**Background**

Small wafer lines rinse and dry their wafers by the cassette after each wet step. Many run 150 mm and 100 mm wafers together and have little floor to spare. We need a dual-stack spin rinse dryer: two independent chambers, one above the other in one cabinet. Each rinses a cassette in deionised water and spins it dry in warm nitrogen.

**Goals**

- One chamber takes 150 mm wafers, the other 100 mm (SEMI M1), in 25-slot SEMI E1 cassettes 143 mm long. Part loads start at 10 wafers.
- Together they process at least 300 wafers an hour.
- Spin speed is at least 2,400 rpm, reached within 20 s.
- Duty is round the clock. Nothing may rub inside a spinning chamber.
- No spinning and no water without a shut, sealed door. Doors open only at standstill, also after a power cut.
- Cassettes are loaded by hand. Doors open at least 120°.
- Leaks are detected and kept off the floor.

**Constraints**

- The bay is 520 mm wide between other machines, so service is from front and back only. The cabinet must not tip during any service.
- It is wheeled through a 2,100 mm high door. Depth is at most 900 mm over everything that projects, dry mass at most 250 kg.
- Electricity: one 240 V, 16 A circuit.
- Each chamber has its own 3/8 inch tubes: water at 1.7–2.1 bar, at most 8 l/min, and nitrogen at 2.1–2.4 bar, at most 200 l/min.
- Drain: 1-1/4 inch Schedule 40. Exhaust: 1-1/2 inch Schedule 40. Leak drain: 25 mm hose.
- Volume is 150 a year. Works cost is at most €15,000 each, tooling at most €10,000 in all.
- We have machining, sheet metal, welding and plastics shops. Suppliers offer castings, extrusions, moulding, forging, printing, electropolishing, plating and circuit boards.

## Design

## What the targets ask of a chamber

Fifty wafers at 300 an hour allow 600 s per cycle. I plan 30 s of rinsing, 10 s to clear the lines, 90 s of fast and 240 s of slow drying, and 80 s to stop and change cassettes: 450 s.

I design for 2,800 rpm (293 rad/s). A loaded rotor has about 0.064 kg m². A 375 W motor gives 1.19 N m, so 2,400 rpm takes 0.064 × 251 / 1.19 = 13.5 s, and 2,800 rpm 15.8 s.

Part loads leave unbalance. I balance each rotor for the middle of 6 to 25 wafers. At the ends I estimate 1,100 g mm at most: 0.0011 × 293² = 95 N, turning at 47 Hz. The bowl must be free to move.

## Choices that shape the cabinet

| Question | Chosen | Rejected, and why |
|---|---|---|
| Spin axis | 10° above horizontal, door in front | Upright tubs with lids. Bowl and drive are 576 mm long; with 200 mm to load the lower one, the upper rim stands at 100 + 576 + 200 + 576 = 1,452 mm, and cassettes are lifted over it |
| Access | Each chamber is a drawer | Fixed bowls behind side doors: a 457 mm cabinet leaves about 30 mm a side in the bay |
| Door closure | Inflatable seal | Clamped flat gasket: at 1 N/mm, the 911 mm round the mouth needs 0.9 kN through door and hinges |
| Shaft seal | Purged labyrinth | Lip seal: it rubs at 4.4 m/s on a 30 mm shaft, day and night |
| Stopping upright | Cam and air cylinder | Holding by the motor: an open door cuts its torque, just when the rotor is loaded |
| Skins | Routed sheet | Moulded panels: moulds this large would use up the tooling money |

## Holding wafers at 2,800 rpm

The bowl has a 290 mm bore and the rotor is 260 mm across. Six rails guide each cassette, with 1 mm a side for the large one and 0.8 mm for the small one. The axis rises toward the door, so the cassette leans on its rear stops.

The wafers' centre lies 4 mm below the axis. At 500 rpm that presses them into their slots with 0.004 × 52.4² = 11 m/s², or 1.1 g. Two PFA-sleeved rods stand 1.7 mm off the wafers. An upper rod with its sleeve weighs 0.56 kg/m at a radius of 79 mm, which makes 3.8 N/mm. Over 167 mm that is 3.8 × 167² / 8 / 50.3 = 263 MPa, above the 200 MPa or so at which annealed 316L yields, so the rods are cold-drawn bar, good for 400 MPa.

To load, the rotor must stand upright. A 25 mm cylinder presses a roller on a heart-shaped cam with 0.21 × 491 = 103 N, and the roller drops into a V seat. It needs 23.6 mm of the 25 mm stroke.

## Keeping water out of the bearings

The shaft slopes down from the bowl to the bearings. Purge gas therefore enters between the labyrinth's lands, which clear the shaft by 0.3 and 0.2 mm. What still passes meets a slinger and a weep hole, then a gutter ahead of the front bearing. A bellows coupling joins shaft and motor.

## A door locked by gas

The 284 mm window enters the 290 mm mouth. The seal in its rim crosses the 3 mm gap at 1 bar, and so closes the chamber and locks the door. Its gas comes through the hollow lower hinge pin, so no hose crosses the hinge. The seal's pilot valve is normally open and its supply has a check valve, so the door stays locked without power. Only the drive's standstill signal lets the seal vent.

Nitrogen passes a 375 W heater. At 140 l/min (about 2.9 g/s), heating by 60 K takes 2.9 × 1.04 × 60 = 180 W, so half power gives 80 °C.

## Room to shake, and a way out

Each bowl, with its motor and door, floats on four rubber dampers. It has 6 mm to panel and posts, 4 mm at the tightest door edge, and 3.2 mm round the buttons.

The base plate slides 450 mm forward on plastic strips, under hold-down rails. A drawer of about 50 kg moves the cabinet's centre of mass by 50 × 450 / 215 = 105 mm. I estimate that this leaves it 33 mm behind the front feet. A second drawer would put it about 70 mm ahead of them, so a lock rod frees only one at a time. Even so, 215 × 33 / 930 = 7.6 kg on the edge of an open door, 930 mm ahead of the feet when its drawer is out, would tip a loose cabinet. Its anchors must be set before any drawer is freed, and have to be worked out for a mechanic who leans there.

Dams make each base plate a tray with a leak sensor. It overflows into a pan over the whole floor, piped to the leak drain.

## Materials and processes at 150 a year

| Pieces | Material | Process, and what it asks |
|---|---|---|
| Frame | 304 tube, 30 × 30 × 3 | Sawn, drilled, welded: square cuts, rivet nuts for threads |
| Base plates, supports, cases, brackets | 304 sheet | Laser-cut, bent: few bend radii |
| Bowl | 316L, 2 mm shell | Rolled, welded, electropolished; drive boss finished after welding |
| Rotors | 316L plate and bar | Laser-cut, turned, welded round a mandrel, drilled to balance |
| Shaft | 17-4PH | Turned, aged, ground between centres |
| Bearing housing, motor mount | 6061-T6 | Turned; milled |
| Skins, doors | Polypropylene | Routed: rounded inner corners |
| Rinse manifold, gas block, labyrinth | PVDF | Drilled and milled; turned |
| Window | Acrylic | Routed, rim turned |
| Door seal and base | FKM | Moulded, no undercut in the plates |
| Drain | PVC | Sawn, milled, cemented |

Bought: motors, drives, bearings, couplings, cylinders, valves, nozzles, heaters, switches, castors, feet, dampers, fittings and electrical gear.

## Order of assembly

1. Weld and drill the frame; add castors, feet, strips and drain stack.
2. Build spindle, positioner and rotor on the bench.
3. Weld the bowl; add manifolds, spindle, motor and positioner.
4. Set it on its base plate with valves and drain box; fit the rotor.
5. Slide in the lower drawer, finish the lock, then slide in the upper one.
6. Fit deck, controllers and power plate; connect, then fit the skins.
7. Hang the doors.

## Check against the brief

| Target | Verdict |
|---|---|
| 150 and 100 mm cassettes, 25 slots, loaded by hand | Met cold: 1 and 0.8 mm a side, 147 mm from ring to stops for 143; 1.0 kg at most, lifted to 1,363 mm. Growth in hot gas has to be worked out |
| Part loads from 10 wafers | To be tested: 95 N at most, estimated |
| 300 wafers/h | To be tested: 400 if the planned times dry the wafers |
| 2,400 rpm in 20 s | 13.5 s calculated without drag; to be tested |
| Nothing rubs in a spinning chamber | To be tested hot and at speed: cold, the labyrinth clears the shaft by 0.2 mm |
| Round-the-clock duty | Not shown: the lives of bearing grease, door seals and valves must be calculated, and how hot the 80 °C gas reaches the PVC drain, which bears 60 °C |
| Door and water interlocks, power cut | To be tested |
| Doors open 120° | Met: 153°, if the left neighbour leaves room |
| Leaks detected, kept off the floor | Missed in part: a leak at the supply lines behind the trays drains through the pan unseen. The pan needs a leak sensor at its outlet, wired to the alarm. A sill that holds water round it, and its cable's way up past both drawers, have to be worked out. Trays and pan are to be tested |
| 520 mm bay, 2,100 mm door | Met: 457 wide, or 493 over castors turned outward; 1,867 high |
| Depth 900 mm | Met: 784, from emergency stop to pipe ends |
| 250 kg | Met by estimate: 215 |
| No tipping | Missed on loose feet: 33 mm estimated, which 7.6 kg on an open door uses up. To be tested with the feet anchored |
| 16 A | Not shown: 2 × (4.0 for heaters + 2.5 for the drive) + 0.3 = 13.3 A, but the 2.5 A is assumed. The drive's maker must state its mains current at full power; above 3.8 A, heating has to pause during the run-up |
| Water 8 l/min | Met: 8 nozzles × 0.8 = 6.4 at 2 bar, 6.7 at 2.1 bar with the bleed |
| Nitrogen 200 l/min | Met: 155 at 2.2 bar, 165 at 2.4 |
| Pipe and hose connections | Met: 3/8 inch unions, 42.2 mm drain, 48.3 mm exhaust, 25 mm hose tail |
| Service from front and back | Met for the drawers; missed for the controllers, whose rear screws are reached from above. These must move to the front, with enough cable behind to draw a controller out and unplug it |
| Cost | Not costed. Sawn tube, laser-cut sheet and routed skins serve it; only the seal and its base need moulds. Parts, shop hours and moulds must be priced before release, against €15,000 and €10,000 |

Trade-offs I accept:

- A rotor must never run without a cassette, since it is balanced with one. The right support of each bowl therefore carries a vibration switch, in the second channel of the drive's safe stop; once it has opened, the controller waits for a new start. Tests must show that one setting stops an empty rotor early in the run-up and still passes every part load: no release without them, since people could be hurt.
- The 3.2 mm round the buttons limits the bowl's swing as it runs up; this needs a test, and wider openings if they touch.
- A load stays locked in during a power cut.
- A wide-open door swings in front of the left neighbour. Even at 120° it reaches past the bay, so the buyer still has to tell us how far that machine stands out.

Open points, not yet in the model that follows:

- Proven anchors: no release without them, since people could be hurt.
- Pan sensor and controller screws: these hold up release too, since the brief asks for both.

design.py (build123d, millimetres) builds the pieces and their assembly, and ends with product, the parts list, where each made piece names the folder of its shop programs. Part 1 of 7:

FILE: design.py
"""Dual-stack spin rinse dryer: two drawer chambers, for a 150 mm and a 100 mm wafer cassette, under two controllers."""
from math import cos, radians, sin, sqrt, tan

from build123d import *


# Ratings
TOP_RPM = 2800
MOTOR_TORQUE, MOTOR_PEAK = 1.19, 3.8  # N m
SUPPLY_BAR, SEAL_BAR = 2.4, 1  # nitrogen at most, and behind the door seal's regulator

# Cabinet. The front panels' faces lie at y = 0.
WIDTH = 457
DEPTH = 711
SEAMS = (100, 496, 1034, 1588, 1867)  # edges of the four front panels, from the floor
SEAM_GAP = 1
PANEL_T = 12
SKIN_T = 8
PANEL_SCREW_Z = ((144, 445), (547, 983), (1085, 1537), (1613, 1840))
CAP_HOLE, CAP_HOLE_DEPTH, CAP_BARB = 14, 8, 0.2
PANEL_HOLE, SKIN_HOLE, SKIN_SINK = 8, 9, (20, 4.2)  # under their washers the panels float 1 each way on the frame, the skins 2
OPENING_CHAMFER, EDGE_CHAMFER = 3, 1
BUTTON_OPENING, BUTTON_CHAMFER = 36, 2
FLOAT_ROOM = 6  # between a bowl's face plate and the fixed panel and posts
BOWL_X = 13
CHAMBER_Z = (1363, 825)  # window centres, upper and lower
SHEET_T, SHEET_R = 2, 2  # light sheet and its inside bend radius
PLATE_T, PLATE_R = 3, 4  # load-bearing sheet
THIN_T = 1.5  # pan and controller cases, bent on a radius of one thickness

# Frame
TUBE, TUBE_WALL, TUBE_R, VENT_D = 30, 3, 4, 3
INNER_X = WIDTH / 2 - SKIN_T
BACK_Y = DEPTH - SKIN_T
POST_X = INNER_X - TUBE / 2
POST_Y = (PANEL_T + TUBE / 2, BACK_Y - TUBE / 2)
MID_Y = sum(POST_Y) / 2
CASTOR_PAD = (80, 215, 12)
FRAME_Z = (SEAMS[0] + CASTOR_PAD[2], SEAMS[4] - SKIN_T)
CROSS_LENGTH = 2 * POST_X - TUBE
SIDE_LENGTH = POST_Y[1] - POST_Y[0] - TUBE
SIDE_RAIL_HOLES = (-260, 260)
RUNNER_X = 172
STRIP_T, STRIP_LEAD = 8, 2
DECK_Z = 1597  # top of the deck
SIDE_SCREW_Z = (170, 580, 950, 1390, 1800)
EXHAUST_Z = 1360
REAR_SEAMS = (SEAMS[0], 360, EXHAUST_Z, 1590, SEAMS[4])  # facility panel, two rear covers that part at the exhaust pipe, power panel
REAR_SCREW_Z = ((150, 330), (390, 860, 1330), (1410, 1545), (1620, 1815))
AIR_SLOT = (90, 8)
AIR_SLOTS = [(x, z + rise) for z in CHAMBER_Z for rise in (170, 150, -230, -250) for x in (-110, 0, 110)]  # over and under each motor
PAN_DRAIN, PAN_SOCKET, PAN_BORE = (0, 250), (32, 18), 20  # from the pan's middle; diameter and length; it passes 12 l/min, twice a broken rinse line's flow

# Castors and levelling feet. Its feet bear a slope of 8 degrees forward, where the front wheels then catch it, and of 11 the other ways.
CASTOR_X, CASTOR_Y = 179, 85
CASTOR_TURN = (116, 92, 90, 90)
WHEEL_D, WHEEL_W, CASTOR_TRAIL = 75, 30, 30
CASTOR_PLATE_T = 2.5
CASTOR_HOLES = [(x, y) for x in (-25.75, 25.75) for y in (-30.75, 30.75)]
FOOT_X, FOOT_OFFSET = 203, 95  # from the cabinet's middle, and from the castor
FOOT_HOLE = (FOOT_X - CASTOR_X, FOOT_OFFSET)
FOOT_H, FOOT_STUD, FOOT_PASSAGE = 28, 100, 20  # the last: its hole in the base rail
FOOT_D, FOOT_T, FOOT_ANCHOR = 50, 4, (0, 45)

# Door. x from the cabinet's middle, z from the window's centre; corners are (x, z, radius).
DOOR_T, DOOR_BACK_Y = 20, 12
FACE_PLATE_Y, FACE_PLATE_T = 14, 4
REBATE = PANEL_T - FACE_PLATE_Y + FLOAT_ROOM  # in the back of a chamber's panel
DOOR_LEFT, DOOR_RIGHT, DOOR_BOTTOM, DOOR_TOP = -146, 167, -209, 167
DOOR_CUTS = (108, 79)  # lower and upper corner, at 45 degrees
DOOR_OPENING = [(-150, -214, 18), (63, -214, 12), (174, -103, 12), (174, 90, 12), (93, 171, 12), (-150, 171, 18)]
DOOR_SWING, LOADING_SWING = 153.5, 110
SIGHT_D, SIGHT_BEVEL = 182, 18
WINDOW_SCREWS = [(x, z) for x in (-92, 92) for z in (-92, 92)]
WINDOW_SLOT = (6, 4.2)  # radial, under the screws' heads: they centre the window, and let the warm door outgrow it
HINGE_X, HINGE_Y = -135, 0
BLOCK_W, BLOCK_H = 33, 50
BLOCK_SCREWS = [(12, -16), (12, 16)]  # from the pin's axis and the block's middle
BLOCK_T, BLOCK_SINK = FACE_PLATE_Y - DOOR_BACK_Y + DOOR_T, 7.5
BLOCK_SLEEVE, SLEEVE_HEAD = (8, 6.3, BLOCK_T - BLOCK_SINK), (10.3, 1)  # takes the screw's load off the plastic
HINGE_PAD_T = 8
BLOCK_GAP, NUT_GAP = 3, 4.5  # the lower gap holds the jam nut
PIN_D, PIN_THREAD, PIN_SOCKET = 8, 19, 20
PIN_RELIEF, PIN_GROOVE, PIN_SLOT, PIN_BORE = (6.2, 2.5), (5.6, 2), (1.2, 2), 3  # diameter and width; the slot's width and depth
PIN_INSERT, PIN_TAIL, TAIL_WASHER = (10, 12.7), (5.1, 10.5), (9, 5.3, 1)  # the lower pin's insert; diameter and start of its plain tail; ISO 7092 M5
TAIL_GLAND, TAIL_GLAND_AT = (7.5, 2.1), PIN_INSERT[1] + TAIL_WASHER[2]  # diameter and width, for the O-ring on that tail
LEAD_ANGLE, SOCKET_LEAD, TAIL_LEAD, GLAND_LEAD = 20, 2, 1.5, 0.8  # lead-ins for the lower pin's O-rings
DOOR_ROUNDS = (10, 3)  # inner and outer edge at the hinge
DOOR_CHAMFER = 2  # round the front of door and hinge blocks
GAS_PORT = (-96, -72)  # where the seal's gas passes from door to window
GAS_DUCT, WINDOW_DUCT, BLOCK_DUCT = 4, 4.5, BLOCK_H / 2 + 3  # two diameters and a depth
WINDOW_D, WINDOW_T, WINDOW_LEAD = 284, 20, (2, 3)  # it swings 1.9 clear of the bowl mouth
SEAL_W, SEAL_H, SEAL_WALL, SEAL_BEAD, SEAL_FOLD = 12, 7, 1.2, 0.3, (2.8, 2.6)  # the last: width and depth of the fold in its crown
SEAL_BASE_T, SEAL_LAP, SEAL_STEM = 1.5, 3.5, (4.4, 2, 9)  # the last: diameter, bore and length
SEAL_FLOOR = WINDOW_D / 2 - SEAL_H
CATCH_AT, MAGNET, STRIKER = (155, -90), (13, 4.5, 3, 7), (14, 2, 4, 8)  # diameter and height of each disc, thread and length of its stud
CATCH_SINK = MAGNET[1] + STRIKER[1] + DOOR_BACK_Y - FACE_PLATE_Y
HANDLE_LENGTH, HANDLE_REACH, HANDLE_LIP = 142, 24, 19
HANDLE_LEG, HANDLE_SINK, HANDLE_CHAMFER = 40, 5.2, 1.5
HANDLE_SCREWS = [(158, z) for z in (-54, -18, 18, 54)]
DOOR_SWITCH_AT, PLUNGER_TRAVEL = (166, 67), 4
DOOR_SWITCH_HALF, DOOR_SWITCH_HOLES, DOOR_SWITCH_SETTING, DOOR_SWITCH_SOCKET = 9, (13, 25), 3, (4, -14, -19)  # behind the face plate
CHAMBER_BUTTONS = [(164, -153), (164, -205)]  # stop, start
BUTTON_HOLE, BUTTON_TRAVEL = 22.3, 4
CLOSER, OPENER, CONTACT_SCREW, CONTACT_DEPTH = -5, 5, 14, 52  # x of a button's two contacts; y and depth of their screws

# Control panel
CONTROLLER_X, CONTROLLER_Z = -34, (1753, 1631)
CONTROLLER_OPENING = (302, 49)
MAIN_BUTTON_X, MAIN_BUTTON_Z = 173, (1753, 1687, 1621)  # emergency stop, off, on
EMERGENCY_TRAVEL = 5
# Controller face, about its middle; windows are (x, z, width, height)
FACE_SIZE, FACE_Y = (310, 68, 3), 5.5
FACE_POCKET, BUTTON_POCKET = PANEL_T - FACE_Y + 0.5, 40  # a depth and a diameter in the panel's back
FACE_SCREW_X = 144.5
ROCKER_AT, ROCKER_CUT, ROCKER_TIP = (-122.5, -2), (11, 26), 14
KEY_AT, KEY_BARREL = (-96, 6), 12
ROCKER_TABS, KEY_LUGS = [(0, y, -25.5) for y in (-7, 7)], [(x, 0, -29) for x in (-3, 3)]  # their tips
OVERLAY = (12, 0, 243, 41)
FILM_T, LEGEND_T = 0.25, 0.5
DISPLAYS = [(x, 5, w, 20) for x, w in ((-21, 18), (-1, 18), (29, 38), (69, 38), (109, 38))]
LAMPS = [(x0 + 13.6 * i, -14, 11.6, 8) for x0, n in ((-99, 5), (-25, 12)) for i in range(n)]
KEY_BARS = [(-60, z, 37, 9) for z in (11, -1)]
KEY_FIELD = (-95, 5, 24, 26)
BOARD_T = 1.6
KEY_SPOTS = [(x + side, z) for x, z, _, _ in KEY_BARS for side in (-13, 13)]
KEY_WINDOW = (-60, 5, 46, 24)
DISPLAY_POSTS = [(x, z) for x in (-85, -35, 110) for z in (-27, 27)]
DISPLAY_POST_H, BOARD_POST_H, KEY_GAP = 13, 12, 0.3  # the last: between keys and film
CASE_W, CASE_D, CASE_H, CASE_FOOT = 304, 200, 67, 20
CASE_Y = FACE_Y + FACE_SIZE[2]
CASE_FEET = [(x, CASE_D + 12) for x in (-120, 120)]
COVER_SCREWS = [(x, y) for x in (-144, 144) for y in (40, 170)]
BOARD_SIZE, BOARD_Y = (200, 120), 140
BOARD_POSTS = [(x, y) for x in (-94, 0, 94) for y in (-54, 54)]
PLUG_X, RIBBON_X = {"chamber": -48, "drive": 24, "power": 70}, 49
PEG_D, PLUG_PEGS = 3, [(-11.35, -4.35), (11.35, -4.35)]  # of the 20-way Micro-Fit 3.0 header, from the board's edge
SHELF_Y, SHELF_D = 110, 180

# Bowl. Depths run along its axis from the back of the mouth ring; clock angles are seen from the door.
TILT = 10
BOWL_D = 290
FACE_PLATE_W, FACE_PLATE_Z = CROSS_LENGTH - 2 * FLOAT_ROOM, (-250, 185)
MOUTH_Y, MOUTH_LIP_D, MOUTH_D = 33, 298, 304
MOUTH_SHOULDER, MOUTH_H = MOUTH_Y - FACE_PLATE_Y - FACE_PLATE_T, MOUTH_Y - FACE_PLATE_Y + 1
MOUTH_RIM = [(MOUTH_D / 2, 0), (MOUTH_D / 2, MOUTH_SHOULDER), (MOUTH_LIP_D / 2, MOUTH_SHOULDER), (MOUTH_LIP_D / 2, MOUTH_H)]
MOUTH_BORE = [(BOWL_D / 2, 0), (BOWL_D / 2, MOUTH_H - 2), (BOWL_D / 2 + 1, MOUTH_H)]
BOWL_DEPTH, BOWL_BACK_T = 250, 8
BOWL_BACK = BOWL_DEPTH + BOWL_BACK_T
TROUGH_W, TROUGH_FLOOR, TROUGH_FROM = 60, -189, 130  # outside
OUTLET_D, OUTLET_WALL, OUTLET_V = 38.1, 1.6, -169.5
SLING_HOLE, SLING_HOLE_D = (0, 165), 16  # in a lug of the bowl's back, over the drawer's centre of mass
RINSE_CLOCK, DRY_CLOCK, BLANKET_CLOCKS = 30, 60, (120, 240)
BLANKET_AT, BLANKET_L, BLANKET_ARC = 70, 152, 77
BLANKET_SOCKET = (0, BOWL_D / 2 + SHEET_T + 12, BLANKET_L - 20)
PAD_W, PAD_L, PAD_T, PAD_R, PAD_DEPTH = 36, 190, 10, 143, 115
GASKET_T, GASKET_FITTED = 1.5, 1.25
RINSE_H, RINSE_Z, DRY_H, DRY_Z = 28, 14, 33, 20.5  # heights of each manifold and of its gallery
JETS = [(0, -63 + 18 * i) for i in range(8)]
PAD_JET_D, DRY_JET_D, SIDE_DUCT = 13, 1.6, 7
ELBOW_ORIFICE, PURGE_ORIFICE = 2.5, 0.8  # they meter the nitrogen for the manifolds and for the bowl
GALLERY_L = 177
JET_GALLERY, JET_GALLERY_L, GALLERY_PLUG = (0, PAD_L / 2, 6.5), 163, (8, 1)  # its mouth, length and thread
CROSSING, CROSSING_D = (0, 77), 8  # from the heater's gallery to the jets'
MANIFOLD_SCREWS = [(x, y) for x in (-13, 13) for y in (-84, -28, 28, 84)]
SIDE_PORT_Y, MANIFOLD_STUD_Y, HEATER_SWITCH_Y, THERMOSTAT_Y, GAS_THERMOSTAT_Y, THERMOSTAT_PITCH = -68, -28, 0, 47, 73, 24
HEATER_SWITCH_L, THERMOSTAT_L, GAS_THERMOSTAT_L, CHECK_VALVE_L = 44, 17, 26, 28
# Pipe threads to ISO 7-1: diameter, pitch. A fitting's taper R seals in a parallel port Rp while its hexagon still stands off, so that elbows can be aimed.
R18, R14, R38, R34, STAND_OFF = (9.73, 0.907), (13.16, 1.337), (16.66, 1.337), (26.44, 1.814), 2
# PTFE tape, which isn't drawn, seals the pipe threads and the door's duct plug

# Rotors and their loads; outlines are right halves about the wafers' centre.
WAFER_D = (150, 100)
ROTOR_TURN = (12, -29)  # clockwise from upright
ROTOR_D, ROTOR_T = 260, 8
ROTOR_FRONT, ROTOR_BACK = 30, 205  # depths of the two plates
WAFER_OFFSET = 4  # below the axis: 1.1 g at 500 rpm keep the wafers in their slots
RAIL_D, ROD_D, SLEEVE_D, ROD_HEAD_H = {150: 12, 100: 10}, 8, 12.7, 4
RAIL_NOSE, RAIL_TIP_D = 7, 3  # the lower rotor's rails stand through its ring
RAMP_DEPTH, RAMP_SLOPE, RAMP_WAYS = 3.5, 30, (90, 180, 240)  # the upper rotor's rails end behind its ring in ramps; the last: the ways that they face, in degrees
ROTOR_L = ROTOR_BACK + ROTOR_T - ROTOR_FRONT
ROD_L, ROD_THREAD, ROD_KEY = ROTOR_L + 8, 10, 4
# Holes balance each rotor in two planes for the middle of its range of 6 to 25 wafers; at its ends 1,100 g mm are left at most, 95 N at full speed
RING_BALANCE = [(x, 107) for x in (-40, 40)]
PLATE_BALANCE = {150: RING_BALANCE, 100: [(x, -y) for x, y in RING_BALANCE]}
RING_BALANCE_D, PLATE_BALANCE_D = {150: 4.5, 100: 17}, {150: 10.5, 100: 5}
ROTOR_OPENING = {
    150: [(52, -87.5, 2), (52, -71, 8), (56, -58.5, 8), (84, -30.5, 6), (84, 12, 4), (98, 12, 5), (98, 66, 5), (58, 89, 5), (43.5, 64, 0)],
    100: [(53, -63, 5), (57, -16, 2), (81, -16, 6), (81, 32, 6), (67, 40, 3), (65, 62, 0), (39, 60, 5), (34, 42, 0)],
}
LOBE_TIP_R = 2.5  # of the lobe that carries the upper rotor's retaining rods
RAILS = {150: [(47, -90), (86.5, -3), (91.8, 72.4)], 100: [(36, -66), (59.8, -24), (67.3, 58.3)]}  # 1 and 0.8 beside the cassettes, which grow when warm
KEEPER = {150: [(32, 76.7)], 100: [(25, 52.4)]}  # 1.7 between sleeve and wafer
CASSETTE_STOP = {150: [(40, -20)], 100: [(31, -18)]}  # they meet either end of the cassette
STOP_H = 20
# SEMI M1 wafers (thickness, flat) in SEMI E1 cassettes
WAFER = {150: (0.675, 57.5), 100: (0.525, 32.5)}
CASSETTE_L, SLOTS, SLOT_PITCH, FIRST_SLOT, SLOT_W = 143, 25, 4.76, 14.53, 1.7
CASSETTE_OUTLINE = {
    150: [(50, -84), (50, -61.5), (79.5, -32), (79.5, 62), (88, 62), (88, 66)],
    100: [(39, -61), (39, -43), (54, -28), (54, 49), (64, 49), (64, 53)],
}
BAR_INWARD = {150: True, 100: False}  # which way the cassette's H-bar end points
CASSETTE_DEPTH, CASSETTE_PULL = ROTOR_BACK - STOP_H - CASSETTE_L, 250

# Spindle: depths along the axis
NOSE, HUB_END, SEAL_AT, SLINGER_AT, BOSS_END = 207, 243, 253, 267, 276
BEARINGS_AT, BEARING = (280, 351), (25, 52, 15)  # 6205
HOUSING_END, CAM_END, COUPLING_AT, SHAFT_END, MOTOR_AT = 372, 399, 410, 426, 468
CAM_AT = BEARINGS_AT[1] + BEARING[2]
NOSE_D, SEAL_D, SEAL_OD, TAIL_D = 22, 30, 47, 14
HUB_SPIGOT, BOSS_SPIGOT, HOUSING_SPIGOT, MOUNT_SPIGOT = 40, 70, 62, 72
HUB_SKIRT = (31.2, 5)  # bore and length
NOSE_FIT, SEAT_FIT, TAIL_FIT = NOSE_D - 0.02, BEARING[0] + 0.008, TAIL_D - 0.01  # as ground: g6, k5, h6
SHAFT_RELIEF = [(SEAT_FIT / 2, BEARINGS_AT[0] + BEARING[2] + 1), (SEAT_FIT / 2 - 0.25, BEARINGS_AT[0] + BEARING[2] + 2),
                (SEAT_FIT / 2 - 0.25, BEARINGS_AT[1] - 2), (SEAT_FIT / 2, BEARINGS_AT[1] - 1)]
SPACER_D, BARREL_D, WEEP_D, GUTTER_W = 32, 72, 4, 8
FIXED_SEAT = BEARING[1] - 0.025  # N7: tight when warm, so that a part load's unbalance can't make the front outer ring creep
LABYRINTH_L, LABYRINTH_GRIP, LABYRINTH_GAPS = 13, 0.1, (0.3, 0.2)  # the gaps: round the shaft, toward the bowl and toward the slinger
LANTERN, FEED_GROOVE, PURGE_DUCT = (35, 4, 9.5), (44, 6, 10), 2.5  # its inner and outer gas groove: diameter, from, to
PURGE_CLOCK, PURGE_AT, PURGE_LEAN = 20, 267.5, 10
SLINGER_T, SLINGER_GRIP = 3, 1
REGISTER = 5  # depth of the housing's seat in the boss
FLANGE_D, FLANGE_T = 120, 12
PURGE_PORT = Plane(Rot(0, 0, PURGE_CLOCK) * Pos(0, FLANGE_D / 2, PURGE_AT - BOWL_DEPTH) * Rot(PURGE_LEAN - 90, 0, 0))  # in the drive boss's rim, z outward
FLANGE_BOLTS = [(x, y) for x in (-36, 36) for y in (-36, 36)]
KEYS_AT, TAIL_KEY_AT = (226, 384), 418
KEY_W, KEY_L, KEY_FLOOR, HUB_KEYWAY = 6, 20, NOSE_D / 2 - 3.5, NOSE_D / 2 + 2.8  # DIN 6885; the last two from the axis
TAIL_KEY_W, TAIL_KEY_L, TAIL_KEY_FLOOR = 5, 12, TAIL_D / 2 - 3
KEYSEATS = [(s, KEY_FLOOR, KEY_W, KEY_L) for s in KEYS_AT] + [(TAIL_KEY_AT, TAIL_KEY_FLOOR, TAIL_KEY_W, TAIL_KEY_L)]
NUT_THREAD, NUT_RELIEF, NUT_RELIEF_D, NUT_THREAD_END = (20, 1), (CAM_END - 3, CAM_END - 1), 18.4, COUPLING_AT - 2
CIRCLIP_T, CIRCLIP_GROOVE_D, CIRCLIP_GROOVE_W = 2, 55, 2.15  # DIN 472 for a bore of 52
PRELOAD_GAP, FLOAT_GAP = 2, 1  # behind the floating bearing, for its wave spring, and before it, where play and tolerances take up to 0.66
CIRCLIPS_AT = (BEARINGS_AT[0] - CIRCLIP_T, CAM_AT + PRELOAD_GAP)
COUPLING_L, COUPLING_HUB = 44, 14
COUPLING_SCREWS = [(5, -13, z) for z in (COUPLING_HUB / 2, COUPLING_L - COUPLING_HUB / 2)]
MOUNT_W, MOUNT_SINK = 90, (11, 38)  # diameter and depth of its counterbores
HATCH_AT, HATCH = COUPLING_AT + 22, (34, 40)  # in both sides of the mount, to reach the coupling's clamp screws
GUARD, GUARD_SCREWS = (62, 46), [(-24, 0), (24, 0)]
MOTOR_W, MOTOR_FLANGE_T, MOTOR_SPIGOT, MOTOR_L = 110, 10, 56, 76
MOTOR_BELL = (49, 41, 58)  # two radii and a length
MOTOR_BOLTS = [(x, y) for x in (-44.5, 44.5) for y in (-44.5, 44.5)]
MOTOR_SOCKETS = {"motor": (-42, -13, -92), "encoder": (-42, 13, -92)}
RETAINER_H, RETAINER_SEAT, RETAINER_BORE, RETAINER_RIM = 12, 6, 8.5, 4
HEAD_BORE, HEAD_GROOVE = 13.4, (16.1, 7.6, 10.2)  # round the rotor bolt's head; the groove's diameter, from, to
RETAINER_GROOVE, O_RING_SEAT = (13.7, 16.4), 1.5  # radii; depth for a 2 mm cord
# Rotor stop positioner
CAM_R, CAM_THROW, CAM_W = 23, 4.5, 13  # the first of each flank's three arcs, and the step from one radius to the next
CAM_SEAT, CAM_SLOPE, CAM_ROUNDS = 15, 40, (7, 3)  # the V seat's point from the axis, the slope of its sides, the radii at its root and shoulders
ROLLER_AT = CAM_END - 5
WEIGHT_R, WEIGHT_W, WEIGHT_FILLET = 34, 8, 7
ROLLER_PIN_L, ROLLER = 12, (5, 16, 5)  # 625
ROLLER_PIN_HOLE = ROLLER[0] - 0.02  # reamed tight
ROLLER_Z = 4  # over the motor mount
ROLLER_TRAVEL = round(MOUNT_W / 2 + ROLLER_Z - CAM_SEAT - ROLLER[1] / 2 / cos(radians(CAM_SLOPE)), 2)  # it seats before the 25 mm stroke ends
GUIDE_H, GUIDE_SCREWS, GUIDE_SINK = 55, [(-27, 0), (27, 0)], 9
CLEVIS_D, CLEVIS_FLATS, CLEVIS_STUD, CLEVIS_RELIEF = 18, 14, 10, (4.4, 2)
CLEVIS_NOSE, CLEVIS_SLOT = 6, (ROLLER[2] + 0.4, ROLLER[1] / 2 + 1.5)  # beyond the roller's axis; width, and depth behind it
CYLINDER_W, CYLINDER_L, CYLINDER_NOSE, CYLINDER_PORTS = 39.5, 64, 6, (6, 58)
CYLINDER_BOLTS = [(x, y) for x in (-13, 13) for y in (-13, 13)]
CLEVIS_TOP = GUIDE_H - CYLINDER_NOSE - ROLLER_Z

# Drawer, z from the window's centre
DRAWER_W, TRAY_Z, TRAY_Y, TRAY_LIP = 376, -300, (14, 700), 25
HOLD_DOWN, HOLD_DOWN_X, HOLD_DOWN_GAP = (30, 3), 212, 1  # angle over each lip of the base plate: leg and wall, its corner's place, the play under it
DRAWER_OUT = 450  # there two bolts under the base plate meet the front shelf rail
STOP_BOLTS, WELD_NUT = [(x, PANEL_T + TUBE + DRAWER_OUT + 4) for x in (-90, 90)], (8, 14, 6.5)  # DIN 929
LOCK_AT, LOCK_D, LOCK_PLAY, LOCK_FLATS = (-199, 80), 10, 0.5, 8  # the drawer lock's upright rod; the last: across the flats at its ends
LOCK_ENDS = (2.8, 15)  # the flats' lengths: the lower cam is screwed to its shoulder; upper cam and lever are welded on to suit the frame
LOCK_CAM, LOCK_CAM_Z, LOCK_NOTCH = (20, 8.5), (22.5, 21), (36, 8)  # radius and flat; heights on the base plates' left lips; the notch there
LOCK_LEVER, LOCK_LEVER_T, LOCK_LEVER_Z = 25, 5, TRAY_LIP + HOLD_DOWN_GAP + HOLD_DOWN[1]
INDEX_THREAD, INDEX_BODY, INDEX_HEXAGON, INDEX_KNOB = (8, 1), 15, (10, 5), (18, 17)  # the index plunger in its tip: thread and its length; two widths and heights
INDEX_PIN, INDEX_TRAVEL, INDEX_GAP, INDEX_HOLE = 4, 4, 0.5, 4.5  # the last two: between its thread's end and the rail; its two holes there
LOCK_L = CHAMBER_Z[0] - CHAMBER_Z[1] + 14
TRAY_TOP = TRAY_Z + PLATE_T
DAM_H, DAM_Y, WEIR = 13, (35.5, 675), (30, 4)  # two dams make each base plate a tray of 2 l, which overflows beside the water risers
LEAK_STUD, LEAK_SENSOR, LEAK_LUG = (-155, 305), (26, 14), (24, 3)  # the sensor's diameter and height; reach and thickness of its lug
LEAK_LEAD = (0, LEAK_LUG[0] + LEAK_SENSOR[0] / 2 + 6, 9)
SHELF_TOP = TRAY_Z - STRIP_T
DAMPER_D, DAMPER_H, DAMPER_X, DAMPER_Y = 30, 30, 122, (55, 400)  # evenly about the bowl unit's centre of mass, so that it settles level
DAMPERS = [(BOWL_X + s * DAMPER_X, y) for s in (-1, 1) for y in DAMPER_Y]
SUPPORT_X, SUPPORT_Z = 92, TRAY_TOP + DAMPER_H
STUD_X, FRONT_STUDS, BACK_STUDS = 110, (-235, -195), (-75, 5)
UPRIGHT_X, UPRIGHT_Y, UPRIGHT_SIZE = 178, 553, (224, 380)  # valve and gas panels
UPRIGHT_SCREWS = [(-80, 27), (80, 27)]  # along the foot, and in from the panel's back
VALVES = [(-82.5 + 55 * i, 295) for i in range(4)]  # rinse, manifold purge, dry, bowl purge
VALVE_HOLES, VALVE_PORT, VALVE_H = [(-21, -21), (21, 21)], (45, 20), 80  # the ports' mouths: from the middle, and over the foot
RINSE_PORT, TEE_L, TEE_BRANCH = 24, 43, (20, 14)  # the rinse valve's seats from its middle; a tee's length; its branch's seat, from its axis and its own seat
BLEED_ORIFICE, BLEED_L, BLEED_PORT = 0.4, 20, (12, 45)  # the last: in the drain box's lid
SEAL_LINE_Z, REGULATOR_Y, SEAL_SWITCH_Y = -212, 250, 135  # the door seal's supply, along the left bowl support
IN_LINE_PORT, IN_LINE_HOLES, IN_LINE_FOOT, IN_LINE_H, SEAL_SWITCH_H = (27, 10), [(0, -19), (0, 19)], 3, 20, 34  # the ports' mouths: from the middle, and over the foot
VIBRATION_SWITCH_AT, VIBRATION_SWITCH_HOLES, VIBRATION_SWITCH_H = (210, -245), [(-19, 0), (19, 0)], 34  # on the right bowl support, where it feels the bowl swing sideways
PILOTS_AT, PILOT_HOLES = (-40, 330), [(-56, 0), (56, 0)]
PILOT_STATIONS = [16 * i - 40 for i in range(6)]  # door seal, positioner, bowl purge, dry, manifold purge, rinse
PILOT_OUTLETS, PILOT_TOP, PILOT_INLET = [(x, -10) for x in PILOT_STATIONS] + [(PILOT_STATIONS[1], 6)], 58, (-76, 12, 10)  # the positioner has two
GAS_BLOCK_AT, GAS_BLOCK_SIZE, GAS_GALLERY_D = (0, 190), (150, 40, 30), 11
GAS_BLOCK_PORTS, GAS_BLOCK_HOLES = (-46, 0, 46), [(-23, 13), (23, -13)]
FLARE_L, ELBOW_MOUTH, PUSH_IN_L, SUPPLY_L, FILTER_L = 26, (0, -31, 16), 16.7, 30, 130  # where tubes leave their fittings
PILOT_SOCKET, CYLINDER_SWITCH_AT, SWITCH_SET_SCREW = (-50, -30, 10), (0, 2.5 - CYLINDER_W / 2, CYLINDER_L - 2), (0, -3, -20)
SOCKETS_AT, SOCKET_Z, SOCKET_H, SOCKET_STEM = (85, 242), (21, 55), 24, 10  # on the gas panel; signals, heaters
SOCKET_BRACKET, SOCKET_SCREWS = (36, 30, 72), [(-10, 20), (10, 20)]
LOOM_HOLES, LOOM_HOLE_D = [(345, -165), (325, -120)], 16  # through both supports: signals, heaters
EARTH_STUDS, RING_GAP = [(-118, 536), (303, -170)], 1.8  # on base plate and left support; under the nut
FACE_TIES, GUARD_TIE, POST_TIE_Z = [(128, -140), (173, -75)], (10, -12), 1665  # tie mounts: behind the face plate, on the left guard, on the right front post
CLIP_T, CLIP_W = 1.2, 10  # band of the P-clips
PLUG_CLIP_Y, PLUG_CABLES = 284, (9, 6, 6)  # behind each controller
# P-clips: place on the sheet, bundle's diameter, and the way from there to the screw in degrees
CLIPS = {
    "Left bowl support": {"seal rear": (335, SEAL_LINE_Z, 4, -90), "sealed rear": (300, -252, 3, 90), "sealed front": (200, -252, 3, 90),
                          "heaters low": (385, -238, 9, -90), "heaters side": (372, -158, 8, 0)},
    "Right bowl support": {"switches rear": (275, -205, 5, -90), "switches front": (130, -205, 5, -90), "heaters top": (316, -62, 5, 0)},
    "Valve panel": {f"feed {k}": (VALVES[k][0], 165, 10, 0) for k in (1, 2, 3)},
    "Gas panel": {"signals rear": (92, 150, 10, 180), "signals middle": (30, 66, 10, 90), "signals front": (-70, 66, 10, 90), "pilots low": (-104, 130, 6, 0),
                  "pilots high": (-104, 222, 6, 0), "heaters down": (98, 80, 9, 180), "heaters rear": (45, 40, 9, -90), "heaters front": (-100, 40, 9, -90)},
    "Rinse manifold": {"heaters last": (1, -55, 5, 0)},
    "Controller shelf": {f"upper {plug}": (x, PLUG_CLIP_Y - SHELF_Y, d, 0) for (plug, x), d in zip(PLUG_X.items(), PLUG_CABLES)},
    "Deck": {**{f"lower {plug}": (CONTROLLER_X + x, PLUG_CLIP_Y, d, 0) for (plug, x), d in zip(PLUG_X.items(), PLUG_CABLES)},
             "controls side": (-127, 338, 15, 80), "controls front": (-203, 415, 18, 0), "controls rear": (-203, 485, 18, 0),
             **{f"{level} heaters {k}": (x, y, 8, way) for level, x, way in (("upper", -64, 180), ("lower", -38, 0)) for k, y in enumerate((505, 560), 1)},
             "controllers": (120, 315, 8, 90), "front": (198, 350, 9, 180), "buttons rear": (195, 230, 4, 180), "buttons front": (195, 125, 4, 180),
             "inlet rear": (150, 595, 8, 0), "inlet front": (150, 495, 8, 0)},
    "Breaker bracket": {"breakers": (25, 73, 9, -90)},
    "Power panel": {"fan left": (15, 225, 4, -90), "fan right": (-55, 225, 4, -90), "panel high": (-95, 190, 8, 0), "panel low": (-95, 110, 8, 0)},
}
DRAWER_SHEETS = list(CLIPS)[:5]

# Drain and exhaust
DRAIN_D, DRAIN_BORE = 42.2, 35  # 1-1/4 inch Schedule 40
EXHAUST_D, EXHAUST_BORE = 48.3, 40.9  # 1-1/2 inch Schedule 40, wherever gas rises in the stack
DRAIN_Z, STACK_Y = -255, 640
BOX_Y, BOX_SIZE, BOX_WELL = 382, (70, 90, 92), (50, 45)
BOX_FLOOR, BOX_INLET_D, BOX_LID_T = 12, 32, 10
BOX_SCREWS = [(-26, 11), (26, 79)]
PROBE_AT = (54, 22)  # on the box's left wall
NIPPLE_AT, NIPPLE_L, HOSE_AT, HOSE_L, HOSE_GRIP = 345, 55, 268, 104, 0.3
TEE_ARM, SOCKET, SOCKET_OD, STACK_SOCKET_OD, BRANCH_L, BOX_SOCKET, BUSH_L = 50, 25, 52, 58, 75, 15, 30
TRAP_Z, TRAP_OUT = 352, (-90, 30, -47)  # the inlet's seat, and the outlet's from there
BULKHEADS = [(x, 250) for x in (125, 165, -125, -165)]  # water for the upper and the lower chamber, then nitrogen
BULKHEAD_L, FLARE_NUT_L, FLARE_NUT_GRIP = 30, 17, 10
RISERS = [(x, 18) for x in (42, 73, -42, -73)]  # the same four lines, about the drain stack
CABLE_RISERS = [(-88, -10), (-57, -10), (-104, 18), (-135, 18)]  # the lower chamber's motor, encoder, heater and control cables
RISER_SPAN, RISER_GLAND_H = (-149, 89), 22
TRAY_NOTCH = (BOWL_X + RISER_SPAN[0] - 1, BOWL_X + RISER_SPAN[1] + 1, STACK_Y - 34)  # left, right and front edge; it passes drain stack, supply lines and cables
M16, M20 = (16, 1.5), (20, 1.5)

# Power section; heights from the deck
POWER_Y, POWER_SIZE, GEAR_Z = 400, (376, 258, 4), 130
POWER_FEET = [(x, POWER_Y - 26) for x in (-150, 0, 150)]
STAY_Y, STAY_Z, STAY_W, STAY_LIP, STAY_SCREW = 350, FRAME_Z[1] - TUBE / 2 - DECK_Z, 20, 30, 21  # the last: from the top rail
STAY_REACH = POWER_Y - POWER_SIZE[2] - STAY_Y
DRIVES_AT, DRIVE_HOLES, DRIVE_DEPTH = [(-126, GEAR_Z), (-168, GEAR_Z)], [(0, -78), (0, 78)], 168
DRIVE_SOCKETS = {  # plug, and its pocket in the drive's face
    "power": ("pluggable 5.08 3", (-10, 34, 15.2, 15.6)), "motor": ("pluggable 5.08 4", (-10, -5, 15.2, 20.6)), "brake": ("pluggable 5.08 2", (10, -58, 15.2, 10.6)),
    "encoder": ("D-sub 9", (-10, -45, 10, 19)), "control": ("D-sub 15", (10, 15, 10, 27)),
}
RESISTORS_AT, RESISTOR_HOLES, RESISTOR_LEADS = [(-126, 520), (-160, 520)], [(-11, -20), (11, 20)], (0, 25, 8)  # on the deck
DIN_AT, DIN_L, DIN_H, DIN_HOLES = (56, GEAR_Z), 262.5, 7.5, [(x, 0) for x in (-100, 0, 100)]
GEAR_GAP, CLAMP_Z, CLAMP_SCREW = 0.1, 17, 7  # between neighbours; a clamp's mouth over the rail; its screw, in from the mouth
TERMINAL = (5.2, 47.7, 46, 20, 31.5, [(0, "1", "2")])
GEAR = {  # width, height, depth, height of the nose, depth of the shoulders, poles as (place, upper clamp, lower clamp)
    "End stop": (5.2, 47.7, 28, 30, 22, []), "Terminal": TERMINAL, "Earth terminal": TERMINAL, "Control terminal": (3.5, *TERMINAL[1:]),
    "Main breaker": (35.6, 85, 62, 45, 44, [(-8.9, "1", "2"), (8.9, "3", "4")]),
    "Chamber breaker": (17.8, 85, 62, 45, 44, [(0, "1", "2")]),
    "Power supply": (35, 90, 55, 45, 32, [(-12, "L", "+1"), (-4, "N", "-1"), (4, None, "+2"), (12, None, "-2")]),
    "Contactor": (35.6, 85, 60, 45, 44, [(-14, "1", "2"), (-7, "3", "4"), (0, "5", "6"), (7, "13", "14"), (14, "A1", "A2")]),
    "Heater relay": (11, 85, 62, 45, 38, [(-2.6, "1", "A1"), (2.6, "2", "A2")]),
}
NOSE_CLAMPS = {"Terminal": "3", "Earth terminal": "3", "Control terminal": "34"}  # upper, lower
RAIL_ROW = {  # from the right
    "first stop": "End stop", **dict.fromkeys(("alarm", "plus", "minus"), "Control terminal"), "cord earth": "Earth terminal", "frame earth": "Earth terminal",
    "supply": "Power supply", "second stop": "End stop", "third stop": "End stop", "contactor": "Contactor", "fourth stop": "End stop", "fifth stop": "End stop",
    **{f"{level} {heater} relay": "Heater relay" for level in ("lower", "upper") for heater in ("gas", "bowl")},
    **{f"{level} {line}": "Earth terminal" if line == "earth" else "Terminal" for level in ("lower", "upper") for line in ("gas", "bowl", "neutral", "earth")},
    "last stop": "End stop",
}
AIR_GAPS = {"second stop": 25, "fourth stop": 25}  # after these, to cool supply, contactor and relays
# The breakers stand on a rail of their own, with toggles and test button through the power panel
BREAKER_ROW = {"right stop": "End stop", "main": "Main breaker", "lower breaker": "Chamber breaker", "upper breaker": "Chamber breaker", "left stop": "End stop"}
DEVICES = RAIL_ROW | BREAKER_ROW
BREAKERS_AT, BREAKERS_Y, BREAKER_RAIL_L, BREAKER_HOLES, BREAKER_WINDOW = (35, GEAR_Z), 646.5, 90, [(-25, 0), (25, 0)], (75, 49)
BREAKER_DROP = FRAME_Z[1] - TUBE - DECK_Z - GEAR_Z  # from the top cross rail
DUCT_W, DUCT_H, DUCT_T, DUCT_SLOT, DUCT_PITCH, DUCT_RISE = 25, 40, 1.4, 7.5, 12.5, 100  # the last: above and below the rail
DUCT_EXIT = 2 * DUCT_PITCH  # of the breakers' bundle
SIDE_DUCT_X, SIDE_DUCT_L, DUCT_HOLES = -90, 2 * DUCT_RISE + 3 * DUCT_PITCH, [(-75, 0), (75, 0)]
DECK_GLANDS = [(-13, 630), (18, 630), (-122, 627), (-153, 658)] + [(BOWL_X + x, STACK_Y + y) for x, y in CABLE_RISERS]
FRAME_STUDS, PANEL_STUD, EARTH_FLANGE = (90, 60), (95, 50), 12  # earth studs on the right rear post and the power panel; the flange that a ring terminal lies on
FAN_AT, ISOLATOR_AT, GLAND_AT, SOUNDER_AT = (-120, 190), (140, 190), (140, 60), (-52, 160)
FAN_HOLES = [(x, y) for x in (-35.75, 35.75) for y in (-35.75, 35.75)]
FAN_TABS = [(-47, y, -5) for y in (20, 28)]
SOUNDER_L, SOUNDER_CLAMPS = 40, [(-4.5, 0), (4.5, 0)]
ISOLATOR_HOLES, ISOLATOR_W, ISOLATOR_POLES = [(-18, -18), (18, 18)], 43, [(-7, -18), (7, -18)]  # the poles: across, and behind the panel

# Tubes and cables with their diameters
PROCESS_TUBE, BLEED_TUBE, SUPPLY_TUBE, PILOT_TUBE = ("white PFA hose 9.53x6.35", 9.53), ("white PFA hose 4x2.5", 4), ("PU hose 6x4", 6), ("PU hose 4x2.5", 4)
MOTOR_CABLE, ENCODER_CABLE, HEATER_CABLE = ("4x0.75 screened cable", 6.9), ("8x0.14 screened twisted-pair cable", 5.4), ("5x1 cable", 7.7)
CHAMBER_CABLE, DRIVE_CABLE, PROBE_CABLE, CORD = ("19x0.14 screened cable", 8.8), ("9x0.14 screened cable", 6), ("4x0.14 screened cable", 4.4), ("3x2.5 cable", 8.5)
SENSOR_CABLE = ("3x0.14 cable", 3.5)
DROPS = {"Motor gland": MOTOR_CABLE, "Encoder gland": ENCODER_CABLE, "Heater gland": HEATER_CABLE, "Control gland": CHAMBER_CABLE}  # from the deck to each drawer

RIGHT, LEFT, BACK, FRONT, UP, DOWN = (1, 0, 0), (-1, 0, 0), (0, 1, 0), (0, -1, 0), (0, 0, 1), (0, 0, -1)
LOW, HIGH = (Align.CENTER, Align.CENTER, Align.MIN), (Align.CENTER, Align.CENTER, Align.MAX)
COARSE = {2: 0.4, 3: 0.5, 4: 0.7, 5: 0.8, 6: 1, 8: 1.25, 12: 1.75}
CLEAR = {3: 3.4, 4: 4.5, 5: 5.5, 6: 6.6, 8: 9}
SUNK_HEAD = 11.2  # ISO 10642 M5
WASHER, SMALL_WASHER, WIDE_WASHER = (12, 6.4, 1.6), (9, 4.3, 0.8), (15, 5.3, 1.2)  # ISO 7089 M6 and M4, DIN 9021 M5
CLINCH = {4: (5.4, 7.9), 5: (6.4, 8.7)}  # shank and body of self-clinching nuts
RIVET_NUT = {5: (7, 10.5, 5.5), 6: (9, 13.5, 6.5)}  # hole, length as set, length of thread
RIVET_HEAD = 1.5  # depth of their countersunk heads
INSERT_D, INSERT_L = 5.6, 8  # hole and length of a heat-set insert M4
STUD_SLOT = (13, 8)  # passes the collar of an M6 weld stud
INWARD = Vector(0, cos(radians(TILT)), -sin(radians(TILT)))
BOWL = Plane((BOWL_X, MOUTH_Y, 0), x_dir=LEFT, z_dir=INWARD)  # y up, z along the axis away from the door
BOX_INLET = BOWL.from_local_coords((0, OUTLET_V, NIPPLE_AT + NIPPLE_L)) - Vector(BOWL_X, BOX_Y, TRAY_TOP)  # the nipple's seat in the drain box


# Features shared by the pieces

def outline(corners, plane=Plane.XY):
    """A closed outline through corners (x, y) or (x, y, radius)."""
    with BuildSketch(plane) as sketch:
        Polygon(*[c[:2] for c in corners], align=None)
        for x, y, *radius in corners:
            if any(radius):
                fillet(sketch.vertices().sort_by_distance((x, y, 0))[0], radius[0])
    return sketch.sketch


def both_halves(half):
    return half + [(-x, *rest) for x, *rest in reversed(half)]


def half_section(*corners):
    """The section (r, z) of a turned piece."""
    return outline(corners, Plane.XZ)


def at_z(points, z):
    return [(x, y, z) for x, y in points]


def around(centres, pattern):
    return [(cx + x, cy + y) for cx, cy in centres for x, y in pattern]


def boss(points, way, d, length, mode=Mode.ADD):
    with Locations(*[Plane(p, z_dir=way).location for p in points]):
        Cylinder(d / 2, length, align=LOW, mode=mode)


def drill(points, way, d, depth):
    boss(points, way, d, depth, Mode.SUBTRACT)


def thread_of(size):
    """Diameter, pitch and tap drill."""
    d, pitch = size if isinstance(size, tuple) else (size, COARSE[size])
    return d, pitch, round(d - pitch, 1)


def tap(points, way, size, depth):
    """Blind threads, with the tap drill two pitches deeper. size: a coarse thread's diameter, or (diameter, pitch)."""
    d, pitch, core = thread_of(size)
    drill(points, way, d, depth)
    drill(points, way, core, depth + 2 * pitch)


def countersink(points, t):
    """Through holes for ISO 10642 M5 in a sheet that lies on z = 0."""
    drill(points, UP, CLEAR[5], t)
    with Locations(*at_z(points, t)):
        Cone(2.5, SUNK_HEAD / 2, SUNK_HEAD / 2 - 2.5, align=HIGH, mode=Mode.SUBTRACT)


def lead_in(mouth, way, d, length):
    """Eases the mouth of a hole that an O-ring enters."""
    with Locations(Plane(mouth, z_dir=way).location):
        Cone(d / 2 + length * tan(radians(LEAD_ANGLE)), d / 2, length, align=LOW, mode=Mode.SUBTRACT)


def block(x, y, z, mode=Mode.ADD):
    """A box between the limits x, y and z."""
    with Locations(tuple(sum(span) / 2 for span in (x, y, z))):
        Box(*[abs(b - a) for a, b in (x, y, z)], mode=mode)


def hexagon(flats, z=0):
    with BuildSketch(Plane.XY.offset(z)) as sketch:
        RegularPolygon(flats / 2, 6, major_radius=False)
    return sketch.sketch


def windows(rows, radius, z=0):
    """Rounded rectangles (x, y, width, height)."""
    with BuildSketch(Plane.XY.offset(z)) as sketch:
        for size in sorted({row[2:] for row in rows}):
            with Locations(*[row[:2] for row in rows if row[2:] == size]):
                RectangleRounded(*size, radius)
    return sketch.sketch


def fold(a, b, out, up, height, t, r):
    """A square flange on the sheet's edge a to b, given on the outside of the bend: it leaves along out and turns toward up."""
    plane = Plane(a, x_dir=out, z_dir=Vector(out).cross(Vector(up)))
    with BuildSketch(plane) as section:
        with Locations((0, r + t)):
            Circle(r + t)
            Circle(r, mode=Mode.SUBTRACT)
        Rectangle(r + t, r + t, align=Align.MIN, mode=Mode.INTERSECT)
        with Locations((r, r + t)):
            Rectangle(t, height - r - t, align=Align.MIN)
    edge = Vector(b) - Vector(a)
    extrude(section.sketch, edge.length, dir=edge.normalized())


def clip_reach(d):
    """From the axis of a P-clip for the diameter d to its screw."""
    return d / 2 + 8


def clip_screws(sheet):
    return [(Pos(x, y) * Rot(0, 0, way) * Pos(clip_reach(d), 0)).position for x, y, d, way in CLIPS[sheet].values()]


def tube(d, bore, length):
    with BuildPart() as piece:
        Cylinder(d / 2, length, align=LOW)
        drill([(0, 0)], UP, bore, length)
    return piece.part


# Frame

def frame_tube(length, holes=(), nuts=()):
    """Square tube along z, with holes (z, outward way, diameter) and seats for rivet nuts (z, outward way, thread) in one wall."""
    with BuildPart() as member:
        with BuildSketch():
            RectangleRounded(TUBE, TUBE, TUBE_R)
            RectangleRounded(TUBE - 2 * TUBE_WALL, TUBE - 2 * TUBE_WALL, TUBE_R - TUBE_WALL, mode=Mode.SUBTRACT)
        extrude(amount=length)
        for z, way, d in holes:
            drill([(0, 0, z)], way, d, TUBE)
        for z, way, size in nuts:
            hole = RIVET_NUT[size][0]
            with Locations(facing(way, z=z) * Pos(0, 0, TUBE / 2)):
                CounterSinkHole(hole / 2, hole / 2 + RIVET_HEAD, TUBE / 2, counter_sink_angle=90)
    return member.part


def post(end, side):
    levels, thread = (PANEL_SCREW_Z, 6) if end == FRONT else (REAR_SCREW_Z, 5)
    nuts = [(z, end, thread) for panel in levels for z in panel] + [(z, side, 5) for z in SIDE_SCREW_Z]
    return frame_tube(FRAME_Z[1] - FRAME_Z[0], nuts=[(z - FRAME_Z[0], way, size) for z, way, size in nuts])


def make_left_front_post():
    return post(FRONT, LEFT)

def make_right_front_post():
    return post(FRONT, RIGHT)


def make_left_rear_post():
    return post(BACK, LEFT)


def make_right_rear_post():
    return post(BACK, RIGHT)


def make_cross_rail():
    return frame_tube(CROSS_LENGTH, [(CROSS_LENGTH / 2, FRONT, VENT_D)])  # vent for welding


def make_shelf_rail():
    return frame_tube(CROSS_LENGTH, nuts=[(CROSS_LENGTH / 2 + x, BACK, 6) for x in (-RUNNER_X, RUNNER_X)])


def make_base_rail():
    return frame_tube(SIDE_LENGTH, [(SIDE_LENGTH / 2 + s * (MID_Y - CASTOR_Y - FOOT_OFFSET), FRONT, FOOT_PASSAGE) for s in (-1, 1)])


def make_side_rail():
    return frame_tube(SIDE_LENGTH, nuts=[(SIDE_LENGTH / 2 + y, BACK, 5) for y in SIDE_RAIL_HOLES])


def make_hold_down_rail():
    """An angle between two posts, which keeps a drawer from tipping when it is drawn out. On the left, the drawer lock turns in its large hole,
    and the lock's pin drops into one of the small ones."""
    leg, t = HOLD_DOWN
    x, z = HOLD_DOWN_X + LOCK_AT[0], MID_Y + SIDE_LENGTH / 2 - LOCK_AT[1]
    with BuildPart() as rail:
        extrude(outline([(0, 0), (leg, 0), (leg, t), (t, t), (t, leg), (0, leg)]), SIDE_LENGTH)
        drill([(x, 0, z)], BACK, LOCK_D + LOCK_PLAY, t)
        drill([(x, 0, z + s * LOCK_LEVER) for s in (-1, 1)], BACK, INDEX_HOLE, t)
    return rail.part


def make_lock_rod():
    with BuildPart() as rod:
        Cylinder(LOCK_D / 2, LOCK_L, align=LOW)
        for ends in ((0, LOCK_ENDS[0]), (LOCK_L - LOCK_ENDS[1], LOCK_L)):
            for s in (-1, 1):
                block((s * LOCK_FLATS / 2, s * LOCK_D), (-LOCK_D, LOCK_D), ends, Mode.SUBTRACT)
        tap([(0, 0, 0)], UP, 5, 10)
    return rod.part


def lock_eye():
    with BuildSketch() as eye:
        Circle(LOCK_D / 2 + 0.1)
        Rectangle(LOCK_FLATS + 0.2, 2 * LOCK_D, mode=Mode.INTERSECT)
    return eye.sketch


def make_lock_cam():
    """It stands in the notch of a base plate's lip, unless its flat faces it. The two flats point opposite ways, and the lip of a drawer that is out
    keeps the rod from turning: so only one drawer comes out at a time."""
    r, flat = LOCK_CAM
    with BuildPart() as cam:
        with BuildSketch() as disc:
            Circle(r)
            split(bisect_by=Plane.YZ.offset(flat), keep=Keep.BOTTOM)
            fillet(disc.vertices().filter_by_position(Axis.X, flat - 1, flat + 1), 2)
        extrude(amount=PLATE_T)
        extrude(lock_eye(), PLATE_T, mode=Mode.SUBTRACT)
    return cam.part


def make_lock_lever():
    """It carries the rod on the upper hold-down rail, whose upright leg stops its tip both ways. The index plunger in the tip is its knob, and holds it at either end."""
    tip = HOLD_DOWN_X - HOLD_DOWN[1] + LOCK_AT[0]
    with BuildPart() as lever:
        with BuildSketch():
            SlotCenterPoint((0, -LOCK_LEVER / 2), (0, 0), LOCK_D + 8)
            with Locations((0, -LOCK_LEVER)):
                Circle(tip)
        extrude(amount=LOCK_LEVER_T)
        extrude(lock_eye(), LOCK_LEVER_T, mode=Mode.SUBTRACT)
        drill([(0, -LOCK_LEVER)], UP, INDEX_THREAD[0], LOCK_LEVER_T)
    return lever.part


def make_castor_pad():
    w, length, t = CASTOR_PAD
    with BuildPart() as pad:
        extrude(windows([(0, PANEL_T + 1 - CASTOR_Y + length / 2, w, length)], 5), t)
        drill(CASTOR_HOLES, UP, 8, t)
        drill([FOOT_HOLE], UP, 12, t)
    return pad.part


def make_drip_pan():
    """It covers the cabinet's whole floor. The posts stand in its corners, and are welded tight to it."""
    x, y, reach, rim = CROSS_LENGTH / 2, SIDE_LENGTH / 2, TUBE - TUBE_R - 2 * THIN_T, 20
    with BuildPart() as pan:
        Box(2 * (x + reach), 2 * y, THIN_T, align=LOW)
        Box(2 * x, 2 * (y + reach), THIN_T, align=LOW)
        for s in (-1, 1):
            fold((s * (x + reach), -y, 0), (s * (x + reach), y, 0), (s, 0, 0), UP, rim, THIN_T, THIN_T)
            fold((-x, s * (y + reach), 0), (x, s * (y + reach), 0), (0, s, 0), UP, rim, THIN_T, THIN_T)
        drill([PAN_DRAIN], UP, PAN_BORE + 4, THIN_T)
    return pan.part


def make_pipe_bracket():
    """Steadies the drain stack, and carries the glands that hold supply lines and cables."""
    with BuildPart() as bracket:
        (left, right), lap = RISER_SPAN, BACK_Y - 8 - STACK_Y
        extrude(outline([(30, -31, 10), (right, 0, 10), (right, lap, 2), (left, lap, 2), (left, 0, 10), (-100, -31, 10)]), PLATE_T)
        drill([(0, 0)], UP, EXHAUST_D + 1, PLATE_T)
        drill(RISERS + CABLE_RISERS, UP, M16[0] + 0.2, PLATE_T)
    return bracket.part


def make_slide_strip():
    with BuildPart() as strip:
        Box(25, SIDE_LENGTH + 2 * TUBE - 4, STRIP_T, align=LOW)
        chamfer(strip.edges().filter_by(Axis.X).group_by(Axis.Z)[-1], STRIP_LEAD)
        countersink([(0, y) for y in SIDE_RAIL_HOLES], STRIP_T)
        drill([(0, y - MID_Y) for y in POST_Y], UP, CLEAR[6], STRIP_T)
    return strip.part


# Skin. Panels lie on their backs, with y = 0 at their lower seam.

def front_panel_blank(n):
    """Front panel n from the floor, with its four sunk screw holes."""
    height = SEAMS[n + 1] - SEAMS[n]
    screws = [(x, z - SEAMS[n]) for x in (-POST_X, POST_X) for z in PANEL_SCREW_Z[n]]
    with BuildPart() as panel:
        block((-WIDTH / 2, WIDTH / 2), (SEAM_GAP if n else 0, height), (0, PANEL_T))
        chamfer(panel.edges().group_by(Axis.Z)[-1], EDGE_CHAMFER)
        drill(screws, UP, PANEL_HOLE, PANEL_T)
        drill(at_z(screws, PANEL_T), DOWN, CAP_HOLE, CAP_HOLE_DEPTH)
    return panel.part


def opening_edges(panel):
    """Front edges of a panel's openings, without those of its screw holes."""
    front = panel.faces().sort_by(Axis.Z)[-1]
    return [e for wire in front.inner_wires() if wire.length > 4 * CAP_HOLE for e in wire.edges()]


def face_plate_outline(rise=0, margin=0):
    low, high = FACE_PLATE_Z
    return windows([(0, rise + (low + high) / 2, FACE_PLATE_W + 2 * margin, high - low + 2 * margin)], 6 + margin)


def chamber_panel(n, window_z):
    rise = window_z - SEAMS[n]
    with BuildPart() as panel:
        add(front_panel_blank(n))
        extrude(outline([(x, z + rise, r) for x, z, r in DOOR_OPENING]), PANEL_T, mode=Mode.SUBTRACT)
        chamfer(opening_edges(panel), OPENING_CHAMFER)
        with Locations(*at_z(around([(0, rise)], CHAMBER_BUTTONS), PANEL_T)):
            CounterSinkHole(BUTTON_OPENING / 2, BUTTON_OPENING / 2 + BUTTON_CHAMFER, counter_sink_angle=90)
        extrude(face_plate_outline(rise, FLOAT_ROOM), REBATE, mode=Mode.SUBTRACT)
    return panel.part


def make_base_panel():
    return front_panel_blank(0)


def make_lower_chamber_panel():
    return chamber_panel(1, CHAMBER_Z[1])


def make_upper_chamber_panel():
    return chamber_panel(2, CHAMBER_Z[0])


def make_control_panel():
    controllers = [(CONTROLLER_X, z - SEAMS[3]) for z in CONTROLLER_Z]
    buttons = [(MAIN_BUTTON_X, z - SEAMS[3]) for z in MAIN_BUTTON_Z]
    with BuildPart() as panel:
        add(front_panel_blank(3))
        extrude(windows([(*c, *CONTROLLER_OPENING) for c in controllers], 7), PANEL_T, mode=Mode.SUBTRACT)
        chamfer(opening_edges(panel), OPENING_CHAMFER)
        # pockets behind for the controllers' faces and the buttons' nuts
        extrude(windows([(*c, FACE_SIZE[0] + 4, FACE_SIZE[1] + 4) for c in controllers], 4), FACE_POCKET, mode=Mode.SUBTRACT)
        drill(buttons, UP, BUTTON_POCKET, PANEL_T - FACE_PLATE_T)
        drill(buttons, UP, BUTTON_HOLE, PANEL_T)
    return panel.part


def skin_holes(points):
    """Wide holes, sunk for washer and head"""
    drill(points, UP, SKIN_HOLE, SKIN_T)
    drill(at_z(points, SKIN_T), DOWN, *SKIN_SINK)


def side_skin(way):
    """way: 1 on the right, where x runs to the back, -1 on the left"""
    with BuildPart() as skin:
        block((way * PANEL_T, way * DEPTH), (0, SEAMS[4] - SEAMS[0]), (0, SKIN_T))
        skin_holes([(way * y, z - SEAMS[0]) for y in POST_Y for z in SIDE_SCREW_Z])
    return skin.part


def make_left_skin():
    return side_skin(-1)


def make_right_skin():
    return side_skin(1)
